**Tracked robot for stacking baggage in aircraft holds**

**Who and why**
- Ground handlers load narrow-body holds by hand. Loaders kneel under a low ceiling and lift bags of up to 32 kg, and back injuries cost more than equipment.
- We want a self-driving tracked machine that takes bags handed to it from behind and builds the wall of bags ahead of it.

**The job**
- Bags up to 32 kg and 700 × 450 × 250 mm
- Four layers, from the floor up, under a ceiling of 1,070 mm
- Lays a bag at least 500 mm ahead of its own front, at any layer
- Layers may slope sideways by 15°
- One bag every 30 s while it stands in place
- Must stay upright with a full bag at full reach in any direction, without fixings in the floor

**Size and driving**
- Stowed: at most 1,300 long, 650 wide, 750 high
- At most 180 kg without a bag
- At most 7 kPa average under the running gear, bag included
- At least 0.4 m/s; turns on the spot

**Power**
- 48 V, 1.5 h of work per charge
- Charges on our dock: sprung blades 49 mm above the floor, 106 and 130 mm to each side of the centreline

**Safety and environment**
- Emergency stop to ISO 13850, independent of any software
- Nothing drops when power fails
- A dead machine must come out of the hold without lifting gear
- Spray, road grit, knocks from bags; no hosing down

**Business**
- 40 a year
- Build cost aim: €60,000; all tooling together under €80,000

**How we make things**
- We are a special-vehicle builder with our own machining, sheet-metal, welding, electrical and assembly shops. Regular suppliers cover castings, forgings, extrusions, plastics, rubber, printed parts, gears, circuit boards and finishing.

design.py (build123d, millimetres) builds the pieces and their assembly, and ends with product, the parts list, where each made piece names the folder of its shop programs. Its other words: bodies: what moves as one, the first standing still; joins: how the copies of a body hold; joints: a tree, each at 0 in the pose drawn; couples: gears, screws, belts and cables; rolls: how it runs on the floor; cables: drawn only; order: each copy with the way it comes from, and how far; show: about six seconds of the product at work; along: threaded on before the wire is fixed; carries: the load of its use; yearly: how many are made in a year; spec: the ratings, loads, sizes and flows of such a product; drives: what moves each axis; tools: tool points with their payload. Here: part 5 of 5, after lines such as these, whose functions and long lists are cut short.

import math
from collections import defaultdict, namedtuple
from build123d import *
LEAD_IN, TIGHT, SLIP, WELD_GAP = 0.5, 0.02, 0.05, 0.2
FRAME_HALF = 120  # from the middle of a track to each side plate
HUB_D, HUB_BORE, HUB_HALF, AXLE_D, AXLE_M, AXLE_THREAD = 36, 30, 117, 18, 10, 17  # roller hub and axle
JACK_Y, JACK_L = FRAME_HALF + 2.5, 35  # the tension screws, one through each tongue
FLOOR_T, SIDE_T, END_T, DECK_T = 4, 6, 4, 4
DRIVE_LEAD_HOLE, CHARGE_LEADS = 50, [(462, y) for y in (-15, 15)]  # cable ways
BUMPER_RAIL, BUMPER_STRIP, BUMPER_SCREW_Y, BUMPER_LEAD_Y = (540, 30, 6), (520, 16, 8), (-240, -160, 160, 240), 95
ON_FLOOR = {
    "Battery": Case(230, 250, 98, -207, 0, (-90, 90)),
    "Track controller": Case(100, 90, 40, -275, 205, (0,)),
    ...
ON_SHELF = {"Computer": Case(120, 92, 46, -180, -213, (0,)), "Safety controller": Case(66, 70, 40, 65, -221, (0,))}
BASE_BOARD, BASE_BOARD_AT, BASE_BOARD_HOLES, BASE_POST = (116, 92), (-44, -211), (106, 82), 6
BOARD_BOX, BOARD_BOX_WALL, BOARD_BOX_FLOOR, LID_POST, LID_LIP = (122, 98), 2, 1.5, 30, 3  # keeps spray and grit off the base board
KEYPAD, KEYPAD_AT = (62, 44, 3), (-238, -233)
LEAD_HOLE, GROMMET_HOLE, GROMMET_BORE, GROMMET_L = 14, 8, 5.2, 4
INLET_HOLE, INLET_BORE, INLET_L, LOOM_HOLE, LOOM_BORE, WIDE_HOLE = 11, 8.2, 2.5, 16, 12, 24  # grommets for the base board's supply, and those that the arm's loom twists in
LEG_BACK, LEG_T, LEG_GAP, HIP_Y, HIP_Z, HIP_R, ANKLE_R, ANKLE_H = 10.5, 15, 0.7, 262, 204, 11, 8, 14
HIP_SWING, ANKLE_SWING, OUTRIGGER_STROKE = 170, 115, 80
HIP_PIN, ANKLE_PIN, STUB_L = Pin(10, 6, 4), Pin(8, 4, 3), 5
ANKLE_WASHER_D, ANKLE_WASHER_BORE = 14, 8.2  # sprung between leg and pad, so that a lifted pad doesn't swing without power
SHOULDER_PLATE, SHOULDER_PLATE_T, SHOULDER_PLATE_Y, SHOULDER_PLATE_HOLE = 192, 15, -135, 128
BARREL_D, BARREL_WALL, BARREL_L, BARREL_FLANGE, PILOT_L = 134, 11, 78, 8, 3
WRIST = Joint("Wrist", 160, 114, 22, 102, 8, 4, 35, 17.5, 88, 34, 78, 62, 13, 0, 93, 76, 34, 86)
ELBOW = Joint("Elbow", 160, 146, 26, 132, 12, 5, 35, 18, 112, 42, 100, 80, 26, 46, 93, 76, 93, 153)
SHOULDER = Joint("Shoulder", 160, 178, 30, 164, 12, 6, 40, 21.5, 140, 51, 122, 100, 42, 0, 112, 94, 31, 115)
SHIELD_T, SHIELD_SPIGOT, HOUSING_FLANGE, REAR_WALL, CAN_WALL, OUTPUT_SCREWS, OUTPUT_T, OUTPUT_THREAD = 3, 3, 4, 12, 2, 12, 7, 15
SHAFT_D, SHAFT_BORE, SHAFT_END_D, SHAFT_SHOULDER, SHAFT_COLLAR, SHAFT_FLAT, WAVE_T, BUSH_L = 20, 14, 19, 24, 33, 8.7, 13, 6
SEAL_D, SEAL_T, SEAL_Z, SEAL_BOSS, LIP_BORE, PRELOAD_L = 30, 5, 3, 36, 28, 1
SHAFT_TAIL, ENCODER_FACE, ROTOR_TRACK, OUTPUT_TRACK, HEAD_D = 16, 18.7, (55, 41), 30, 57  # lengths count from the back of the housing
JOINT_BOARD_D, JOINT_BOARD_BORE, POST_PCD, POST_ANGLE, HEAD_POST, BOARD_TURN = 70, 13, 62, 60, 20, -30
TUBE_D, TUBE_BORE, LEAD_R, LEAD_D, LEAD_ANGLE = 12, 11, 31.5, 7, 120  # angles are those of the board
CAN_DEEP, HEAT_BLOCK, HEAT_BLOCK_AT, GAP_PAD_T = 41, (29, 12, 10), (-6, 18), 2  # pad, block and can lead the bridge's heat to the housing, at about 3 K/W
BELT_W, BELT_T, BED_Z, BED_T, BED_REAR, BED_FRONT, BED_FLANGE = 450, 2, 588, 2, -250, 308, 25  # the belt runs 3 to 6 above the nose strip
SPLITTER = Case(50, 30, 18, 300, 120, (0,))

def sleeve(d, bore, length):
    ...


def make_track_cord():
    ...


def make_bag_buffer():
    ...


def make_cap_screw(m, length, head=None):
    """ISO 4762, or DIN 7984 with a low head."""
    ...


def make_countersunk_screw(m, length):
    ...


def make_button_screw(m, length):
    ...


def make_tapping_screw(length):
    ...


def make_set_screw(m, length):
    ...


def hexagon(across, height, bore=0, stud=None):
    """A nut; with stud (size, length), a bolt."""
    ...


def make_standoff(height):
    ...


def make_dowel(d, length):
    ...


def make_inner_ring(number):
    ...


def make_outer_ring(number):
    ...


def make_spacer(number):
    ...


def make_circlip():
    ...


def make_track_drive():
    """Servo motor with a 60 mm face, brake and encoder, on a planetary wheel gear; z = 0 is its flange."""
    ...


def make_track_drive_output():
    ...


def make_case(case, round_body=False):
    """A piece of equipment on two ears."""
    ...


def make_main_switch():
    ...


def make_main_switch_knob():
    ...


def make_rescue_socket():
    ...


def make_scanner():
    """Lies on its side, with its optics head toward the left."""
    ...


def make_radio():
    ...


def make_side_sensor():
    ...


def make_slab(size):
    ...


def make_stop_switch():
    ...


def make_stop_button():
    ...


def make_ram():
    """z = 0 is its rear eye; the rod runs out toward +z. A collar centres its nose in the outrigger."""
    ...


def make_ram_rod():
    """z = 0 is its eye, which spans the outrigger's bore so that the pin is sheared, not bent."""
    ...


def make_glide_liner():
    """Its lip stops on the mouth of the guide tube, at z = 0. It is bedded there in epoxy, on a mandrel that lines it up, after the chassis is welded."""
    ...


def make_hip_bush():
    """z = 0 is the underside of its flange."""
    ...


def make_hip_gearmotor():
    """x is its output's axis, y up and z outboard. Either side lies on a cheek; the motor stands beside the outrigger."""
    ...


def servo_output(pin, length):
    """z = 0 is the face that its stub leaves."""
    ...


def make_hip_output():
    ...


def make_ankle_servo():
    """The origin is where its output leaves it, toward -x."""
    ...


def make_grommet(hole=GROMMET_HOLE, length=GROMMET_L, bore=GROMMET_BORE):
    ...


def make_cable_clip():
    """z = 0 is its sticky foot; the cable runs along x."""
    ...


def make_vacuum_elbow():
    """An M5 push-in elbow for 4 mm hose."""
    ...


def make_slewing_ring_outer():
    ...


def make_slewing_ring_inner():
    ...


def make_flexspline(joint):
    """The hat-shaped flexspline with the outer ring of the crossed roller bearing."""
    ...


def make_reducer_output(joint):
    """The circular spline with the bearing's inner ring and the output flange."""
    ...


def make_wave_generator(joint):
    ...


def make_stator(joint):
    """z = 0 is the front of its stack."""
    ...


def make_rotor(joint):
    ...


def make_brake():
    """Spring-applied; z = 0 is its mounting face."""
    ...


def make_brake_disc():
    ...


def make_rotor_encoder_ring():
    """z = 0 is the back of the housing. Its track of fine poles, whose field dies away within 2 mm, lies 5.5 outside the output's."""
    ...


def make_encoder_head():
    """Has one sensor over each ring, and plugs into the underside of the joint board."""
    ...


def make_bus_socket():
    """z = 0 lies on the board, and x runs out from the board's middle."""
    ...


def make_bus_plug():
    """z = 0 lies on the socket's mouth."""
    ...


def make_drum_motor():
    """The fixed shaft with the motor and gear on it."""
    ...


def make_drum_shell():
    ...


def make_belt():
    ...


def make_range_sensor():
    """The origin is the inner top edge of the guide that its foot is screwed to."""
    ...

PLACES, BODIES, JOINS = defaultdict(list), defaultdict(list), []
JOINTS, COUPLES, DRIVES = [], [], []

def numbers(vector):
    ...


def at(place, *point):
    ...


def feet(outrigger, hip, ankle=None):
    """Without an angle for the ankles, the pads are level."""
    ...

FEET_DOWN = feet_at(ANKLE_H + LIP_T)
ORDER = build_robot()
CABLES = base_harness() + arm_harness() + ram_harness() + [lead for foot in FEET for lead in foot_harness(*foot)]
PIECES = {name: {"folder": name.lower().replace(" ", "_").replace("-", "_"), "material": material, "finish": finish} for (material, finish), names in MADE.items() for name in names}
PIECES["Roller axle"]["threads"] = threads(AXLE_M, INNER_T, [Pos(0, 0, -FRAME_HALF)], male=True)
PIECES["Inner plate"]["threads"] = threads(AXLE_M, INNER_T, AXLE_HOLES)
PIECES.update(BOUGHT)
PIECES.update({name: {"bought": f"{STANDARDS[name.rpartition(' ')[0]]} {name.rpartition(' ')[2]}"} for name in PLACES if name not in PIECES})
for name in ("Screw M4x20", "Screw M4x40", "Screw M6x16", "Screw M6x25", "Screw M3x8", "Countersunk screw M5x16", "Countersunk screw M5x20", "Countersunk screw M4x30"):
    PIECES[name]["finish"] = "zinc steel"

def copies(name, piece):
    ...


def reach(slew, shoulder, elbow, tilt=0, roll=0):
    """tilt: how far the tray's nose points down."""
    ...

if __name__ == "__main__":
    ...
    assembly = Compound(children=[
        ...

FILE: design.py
        *copies("Bag buffer", make_bag_buffer()),  # Bag buffer
        *copies("Track drive", make_track_drive()),  # Track drive
        *copies("Track drive output", make_track_drive_output()),  # Track drive output
        *copies("Track cord", make_track_cord()),  # Track cord
        *copies("Axle washer", sleeve(20, AXLE_M + 0.5, FRAME_HALF - HUB_HALF)),  # Axle washer
        *copies("Spacer 6002", make_spacer("6002")),  # Spacer 6002
        *copies("Spacer 6204", make_spacer("6204")),  # Spacer 6204
        *copies("Low head screw M10x20", make_cap_screw(10, 20, 6)),  # Low head screw M10x20
        *copies("Grommet", make_grommet()),  # Grommet
        *copies("Side sensor", make_side_sensor()),  # Side sensor
        *copies("Bumper switch", make_slab(BUMPER_STRIP)),  # Bumper switch

        *copies("Battery", make_case(ON_FLOOR["Battery"])),  # Battery
        *copies("Track controller", make_case(ON_FLOOR["Track controller"])),  # Track controller
        *copies("Fuse block", make_case(ON_FLOOR["Fuse block"])),  # Fuse block
        *copies("Contactor", make_case(ON_FLOOR["Contactor"])),  # Contactor
        *copies("Brake chopper", make_case(ON_FLOOR["Brake chopper"])),  # Brake chopper
        *copies("Main switch", make_main_switch()),  # Main switch
        *copies("Main switch knob", make_main_switch_knob()),  # Main switch knob
        *copies("Rescue socket", make_rescue_socket()),  # Rescue socket
        *copies("Converter", make_case(ON_FLOOR["Converter"])),  # Converter
        *copies("Valve block", make_case(ON_FLOOR["Valve block"])),  # Valve block
        *copies("Water trap", make_case(ON_FLOOR["Water trap"])),  # Water trap
        *copies("Vacuum pump", make_case(ON_FLOOR["Vacuum pump"])),  # Vacuum pump
        *copies("Vacuum tank", make_case(ON_FLOOR["Vacuum tank"], round_body=True)),  # Vacuum tank
        *copies("Computer", make_case(ON_SHELF["Computer"])),  # Computer
        *copies("Safety controller", make_case(ON_SHELF["Safety controller"])),  # Safety controller
        *copies("Short standoff", make_standoff(BASE_POST)),  # Short standoff
        *copies("Lid standoff", make_standoff(LID_POST)),  # Lid standoff
        *copies("Glide liner", make_glide_liner()),  # Glide liner
        *copies("Hip bush", make_hip_bush()),  # Hip bush
        *copies("Ram", make_ram()),  # Ram
        *copies("Ram rod", make_ram_rod()),  # Ram rod
        *copies("Hip gearmotor", make_hip_gearmotor()),  # Hip gearmotor
        *copies("Hip output", make_hip_output()),  # Hip output
        *copies("Lead grommet", sleeve(LEAD_D + 0.2, GROMMET_BORE, REAR_WALL)),  # Lead grommet
        *copies("Wrist stator", make_stator(WRIST)),  # Wrist stator
        *copies("Wrist rotor", make_rotor(WRIST)),  # Wrist rotor
        *copies("Tube bush", sleeve(SHAFT_BORE - SLIP, TUBE_D + 0.1, BUSH_L)),  # Tube bush
        *copies("Shaft seal", sleeve(SEAL_D, SHAFT_D, SEAL_T)),  # Shaft seal
        *copies("Wrist flexspline", make_flexspline(WRIST)),  # Wrist flexspline
        *copies("Wrist reducer output", make_reducer_output(WRIST)),  # Wrist reducer output
        *copies("Wrist wave generator", make_wave_generator(WRIST)),  # Wrist wave generator
        *copies("Wrist brake", make_brake()),  # Wrist brake
        *copies("Elbow brake", make_brake()),  # Elbow brake
        *copies("Shoulder brake", make_brake()),  # Shoulder brake
        *copies("Wrist brake disc", make_brake_disc()),  # Wrist brake disc
        *copies("Elbow brake disc", make_brake_disc()),  # Elbow brake disc
        *copies("Shoulder brake disc", make_brake_disc()),  # Shoulder brake disc
        *copies("Rotor encoder ring", make_rotor_encoder_ring()),  # Rotor encoder ring
        *copies("Output encoder ring", sleeve(OUTPUT_TRACK, TUBE_D + SLIP, ENCODER_FACE - SHAFT_TAIL - 0.5)),  # Output encoder ring
        *copies("Encoder head", make_encoder_head()),  # Encoder head
        *copies("Bus socket", make_bus_socket()),  # Bus socket
        *copies("Bus plug", make_bus_plug()),  # Bus plug
        *copies("Gap pad", make_slab((*HEAT_BLOCK[:2], GAP_PAD_T))),  # Gap pad
        *copies("Wave spring", sleeve(31.6, 27, PRELOAD_L)),  # Wave spring
        *copies("Circlip", make_circlip()),  # Circlip
        *copies("Long standoff", make_standoff(HEAD_POST)),  # Long standoff
        *copies("Slewing ring outer", make_slewing_ring_outer()),  # Slewing ring outer
        *copies("Slewing ring inner", make_slewing_ring_inner()),  # Slewing ring inner
        *copies("Radio", make_radio()),  # Radio
        *copies("Keypad", make_slab(KEYPAD)),  # Keypad
        *copies("Scanner", make_scanner()),  # Scanner
        *copies("Stop switch", make_stop_switch()),  # Stop switch
        *copies("Stop button", make_stop_button()),  # Stop button
        *copies("Stop switch nut", sleeve(29, 22, 5)),  # Stop switch nut
        *copies("Inlet grommet", make_grommet(INLET_HOLE, INLET_L, INLET_BORE)),  # Inlet grommet
        *copies("Loom grommet", make_grommet(LOOM_HOLE, GROMMET_L, LOOM_BORE)),  # Loom grommet
        *copies("Long grommet", make_grommet(LOOM_HOLE, SHOULDER_PLATE_T, LOOM_BORE)),  # Long grommet
        *copies("Shoulder stator", make_stator(SHOULDER)),  # Shoulder stator
        *copies("Shoulder rotor", make_rotor(SHOULDER)),  # Shoulder rotor
        *copies("Shoulder flexspline", make_flexspline(SHOULDER)),  # Shoulder flexspline
        *copies("Shoulder reducer output", make_reducer_output(SHOULDER)),  # Shoulder reducer output
        *copies("Shoulder wave generator", make_wave_generator(SHOULDER)),  # Shoulder wave generator
        *copies("Floor grommet", make_grommet(DRIVE_LEAD_HOLE, FLOOR_T, DRIVE_LEAD_HOLE - 6)),  # Floor grommet
        *copies("Elbow stator", make_stator(ELBOW)),  # Elbow stator
        *copies("Elbow rotor", make_rotor(ELBOW)),  # Elbow rotor
        *copies("Elbow flexspline", make_flexspline(ELBOW)),  # Elbow flexspline
        *copies("Elbow reducer output", make_reducer_output(ELBOW)),  # Elbow reducer output
        *copies("Elbow wave generator", make_wave_generator(ELBOW)),  # Elbow wave generator
        *copies("Wide grommet", make_grommet(WIDE_HOLE, BARREL_WALL + 3, LOOM_BORE + 2)),  # Wide grommet
        *copies("Vacuum elbow", make_vacuum_elbow()),  # Vacuum elbow
        *copies("Ankle servo", make_ankle_servo()),  # Ankle servo
        *copies("Servo output", servo_output(ANKLE_PIN, 9.8)),  # Servo output
        *copies("Ankle washer", sleeve(ANKLE_WASHER_D, ANKLE_WASHER_BORE, LEG_GAP - TIGHT)),  # Ankle washer
        *copies("Cable clip", make_cable_clip()),  # Cable clip
        *copies("Drum motor", make_drum_motor()),  # Drum motor
        *copies("Drum shell", make_drum_shell()),  # Drum shell
        *copies("Spacer 6901", make_spacer("6901")),  # Spacer 6901
        *copies("Belt", make_belt()),  # Belt
        *copies("Splitter box", make_case(SPLITTER)),  # Splitter box
        *copies("Range sensor", make_range_sensor()),  # Range sensor
        *copies("Button screw M3x6", make_button_screw(3, 6)),  # Button screw M3x6
        *copies("Button screw M3x16", make_button_screw(3, 16)),  # Button screw M3x16
        *copies("Button screw M6x40", make_button_screw(6, 40)),  # Button screw M6x40
        *copies("Countersunk screw M3x25", make_countersunk_screw(3, 25)),  # Countersunk screw M3x25
        *copies("Countersunk screw M4x10", make_countersunk_screw(4, 10)),  # Countersunk screw M4x10
        *copies("Countersunk screw M4x12", make_countersunk_screw(4, 12)),  # Countersunk screw M4x12
        *copies("Countersunk screw M4x30", make_countersunk_screw(4, 30)),  # Countersunk screw M4x30
        *copies("Countersunk screw M5x16", make_countersunk_screw(5, 16)),  # Countersunk screw M5x16
        *copies("Countersunk screw M5x20", make_countersunk_screw(5, 20)),  # Countersunk screw M5x20
        *copies("Dowel 3x14", make_dowel(3, 14)),  # Dowel 3x14
        *copies("Dowel 4x20", make_dowel(4, 20)),  # Dowel 4x20
        *copies("Dowel 5x35", make_dowel(5, 35)),  # Dowel 5x35
        *copies("Dowel 5x45", make_dowel(5, 45)),  # Dowel 5x45
        *copies("Dowel 12x20", make_dowel(12, 20)),  # Dowel 12x20
        *copies("Inner ring 6002", make_inner_ring("6002")),  # Inner ring 6002
        *copies("Inner ring 6204", make_inner_ring("6204")),  # Inner ring 6204
        *copies("Inner ring 6804", make_inner_ring("6804")),  # Inner ring 6804
        *copies("Inner ring 6901", make_inner_ring("6901")),  # Inner ring 6901
        *copies("Inner ring 6903", make_inner_ring("6903")),  # Inner ring 6903
        *copies("Nut M3", hexagon(5.5, 2.4, 3)),  # Nut M3
        *copies("Nut M4", hexagon(7, 3.2, 4)),  # Nut M4
        *copies("Nut M6", hexagon(10, 5.2, 6)),  # Nut M6
        *copies("Outer ring 6002", make_outer_ring("6002")),  # Outer ring 6002
        *copies("Outer ring 6204", make_outer_ring("6204")),  # Outer ring 6204
        *copies("Outer ring 6804", make_outer_ring("6804")),  # Outer ring 6804
        *copies("Outer ring 6901", make_outer_ring("6901")),  # Outer ring 6901
        *copies("Outer ring 6903", make_outer_ring("6903")),  # Outer ring 6903
        *copies("Screw M3x6", make_cap_screw(3, 6)),  # Screw M3x6
        *copies("Screw M3x8", make_cap_screw(3, 8)),  # Screw M3x8
        *copies("Screw M3x12", make_cap_screw(3, 12)),  # Screw M3x12
        *copies("Screw M3x16", make_cap_screw(3, 16)),  # Screw M3x16
        *copies("Screw M4x6", make_cap_screw(4, 6)),  # Screw M4x6
        *copies("Screw M4x8", make_cap_screw(4, 8)),  # Screw M4x8
        *copies("Screw M4x10", make_cap_screw(4, 10)),  # Screw M4x10
        *copies("Screw M4x12", make_cap_screw(4, 12)),  # Screw M4x12
        *copies("Screw M4x20", make_cap_screw(4, 20)),  # Screw M4x20
        *copies("Screw M4x25", make_cap_screw(4, 25)),  # Screw M4x25
        *copies("Screw M4x35", make_cap_screw(4, 35)),  # Screw M4x35
        *copies("Screw M4x40", make_cap_screw(4, 40)),  # Screw M4x40
        *copies("Screw M5x10", make_cap_screw(5, 10)),  # Screw M5x10
        *copies("Screw M5x12", make_cap_screw(5, 12)),  # Screw M5x12
        *copies("Screw M5x16", make_cap_screw(5, 16)),  # Screw M5x16
        *copies("Screw M5x20", make_cap_screw(5, 20)),  # Screw M5x20
        *copies("Screw M5x35", make_cap_screw(5, 35)),  # Screw M5x35
        *copies("Screw M6x16", make_cap_screw(6, 16)),  # Screw M6x16
        *copies("Screw M6x25", make_cap_screw(6, 25)),  # Screw M6x25
        *copies("Screw M6x40", make_cap_screw(6, 40)),  # Screw M6x40
        *copies("Screw M8x16", make_cap_screw(8, 16)),  # Screw M8x16
        *copies("Screw M8x40", make_cap_screw(8, 40)),  # Screw M8x40
        *copies("Set screw M5x35", make_set_screw(5, JACK_L)),  # Set screw M5x35
        *copies("Tapping screw 2.9x13", make_tapping_screw(13)),  # Tapping screw 2.9x13
        *copies("Tapping screw 2.9x19", make_tapping_screw(19)),  # Tapping screw 2.9x19
    ])

product = {
    "name": "Tracked baggage stacker",
    "yearly": 40,
    "pieces": PIECES,
    "bodies": dict(BODIES),
    "joins": JOINS,
    "joints": JOINTS,
    "couples": COUPLES,
    "drives": DRIVES,
    "tools": [{"on": "Slider bed-1", "at": [25, 0, BED_Z + BELT_T], "payload_kg": 32}],
    "carries": [{"on": ["Slider bed-1"], "newtons": 314}],
    "rolls": {"along": [1, 0, 0], "wheels": []},
    # Rails
    #   48 V, 60 A fused: battery, fuse block, main switch, contactor. Behind it lie the brake chopper, the two track controllers (20 A each) and the arm bus (40 A on 4 mm2).
    #   48 V, 50 A fused: rescue socket. In its third position the main switch cuts off the battery, and feeds the whole robot from a pack or supply outside.
    #   48 V, 10 A fused, between main switch and contactor: converter. The charging studs reach the battery's own charge switch (10 A), and are dead until docked on the dock's sprung blades.
    #   48 V safe line, 5 A fused, from the same point through two relay contacts of the safety controller: every gate driver and every brake coil hangs on it.
    #   24 V, 12 A: converter, base board. It feeds computer, safety controller, sensors, pump, valves and feet.
    # Loads
    #   Track drives, with their brakes and encoders: one track controller and one hybrid cable each.
    #   Five arm motors and brakes: the joint board behind each, by a phase lead and a coil lead; its encoder head is plugged under it.
    #     The arm's loom (bus, safe line and CAN) is plugged into each board, crosses 8 mm of its copper to two terminals, and goes on through the hollow shaft.
    #   Drum motor with its brake, and range sensor: splitter box at the end of the loom, which fuses their thinner leads.
    #   Rams, hip gearmotors and ankle servos: base board, one lead for each pair of feet, through the safety controller's relays.
    #   Pump and valves: switches on the base board. Radio's data: computer. Side sensors: base board.
    # Stops
    #   Stop button: its two contacts lie in the two coil feeds of the safety controller's relays, which stand in series. Pressed, it opens the safe line and the contactor,
    #   and cuts the feet, without any software. The controller sees the relays drop, and keeps them off after the button's release until it gets a separate start command.
    #   Radio stop, scanner and both bumper switches: safety controller, which opens the same relays; the scanner first has
    #   the drives ramp down. Without the safe line no drive makes torque and every brake falls in, whatever the bus or a processor does. The vacuum holds.
    #   With the stop button released, and while the keypad is held, the safety controller gives back the safe line alone, and the brakes open against shorted windings.
    #   It lets the arm out only while each of the four pads holds 0.5 bar of vacuum; their sensors are wired to it through the base board.
    # A dead battery
    #   On the rescue socket the robot brings the arm in, lets go of the floor, stows its feet, and drives out. For towing, the tracks' brakes are freed by their levers.
    #   To change the battery, the feet go down and the arm is raised and slewed a quarter turn left on that feed; the rear deck then slides off aft, and the battery lifts straight out.
    # Vacuum: pad, valve block, water trap, tank, pump. At -0.7 bar each pad draws 1.4 kN, of which 0.9 kN hold the robot down before the pad slides, at a friction of 0.6 and the leg's greatest lean.
    "cables": CABLES,
    "order": ORDER,
    "show": [
        {"move": {"roll": 300, "right track": 250, "left track": 250}, "seconds": 0.8},
        {"move": feet(OUTRIGGER_STROKE, 0, 0), "seconds": 0.3},
        {"move": feet(OUTRIGGER_STROKE, 270 - ANKLE_SWING - 10, ANKLE_SWING), "seconds": 0.6},
        {"move": {**FEET_DOWN, **reach(0, 18, 27)}, "seconds": 0.4},
        {"move": reach(150, 18, 27), "seconds": 1},  # to the bags, which arrive behind it
        {"move": {"belt": -700}, "seconds": 0.5, "steady": True},
        {"move": reach(0, 45, 11, 25), "seconds": 1},
        {"move": reach(0, 90, 53, 28), "seconds": 0.6},  # nose down, with a bag of 700 x 250 run 150 past the nose on the braked belt, it crosses under the hold's ceiling of 1070
        {"move": reach(0, 140, 106, 25), "seconds": 0.6},
        {"move": reach(-20, 184, 150, 25), "seconds": 0.8},  # the bottom layer
        {"move": {"belt": 400}, "seconds": 0.6, "steady": True},
        {"move": reach(-20, 150, 165, 5, 10), "seconds": 0.7},
    ],
    "spec": {"grams": 147000, "volts": 48, "run_hours": 1.5,
             "flows": [{"of": "air", "bar": -0.7, "in": numbers(at(port, 0, 0, -3)), "out": numbers(at(port, -12, 0, 7)), "bore": 2} for port in PLACES["Vacuum elbow"]]},
}
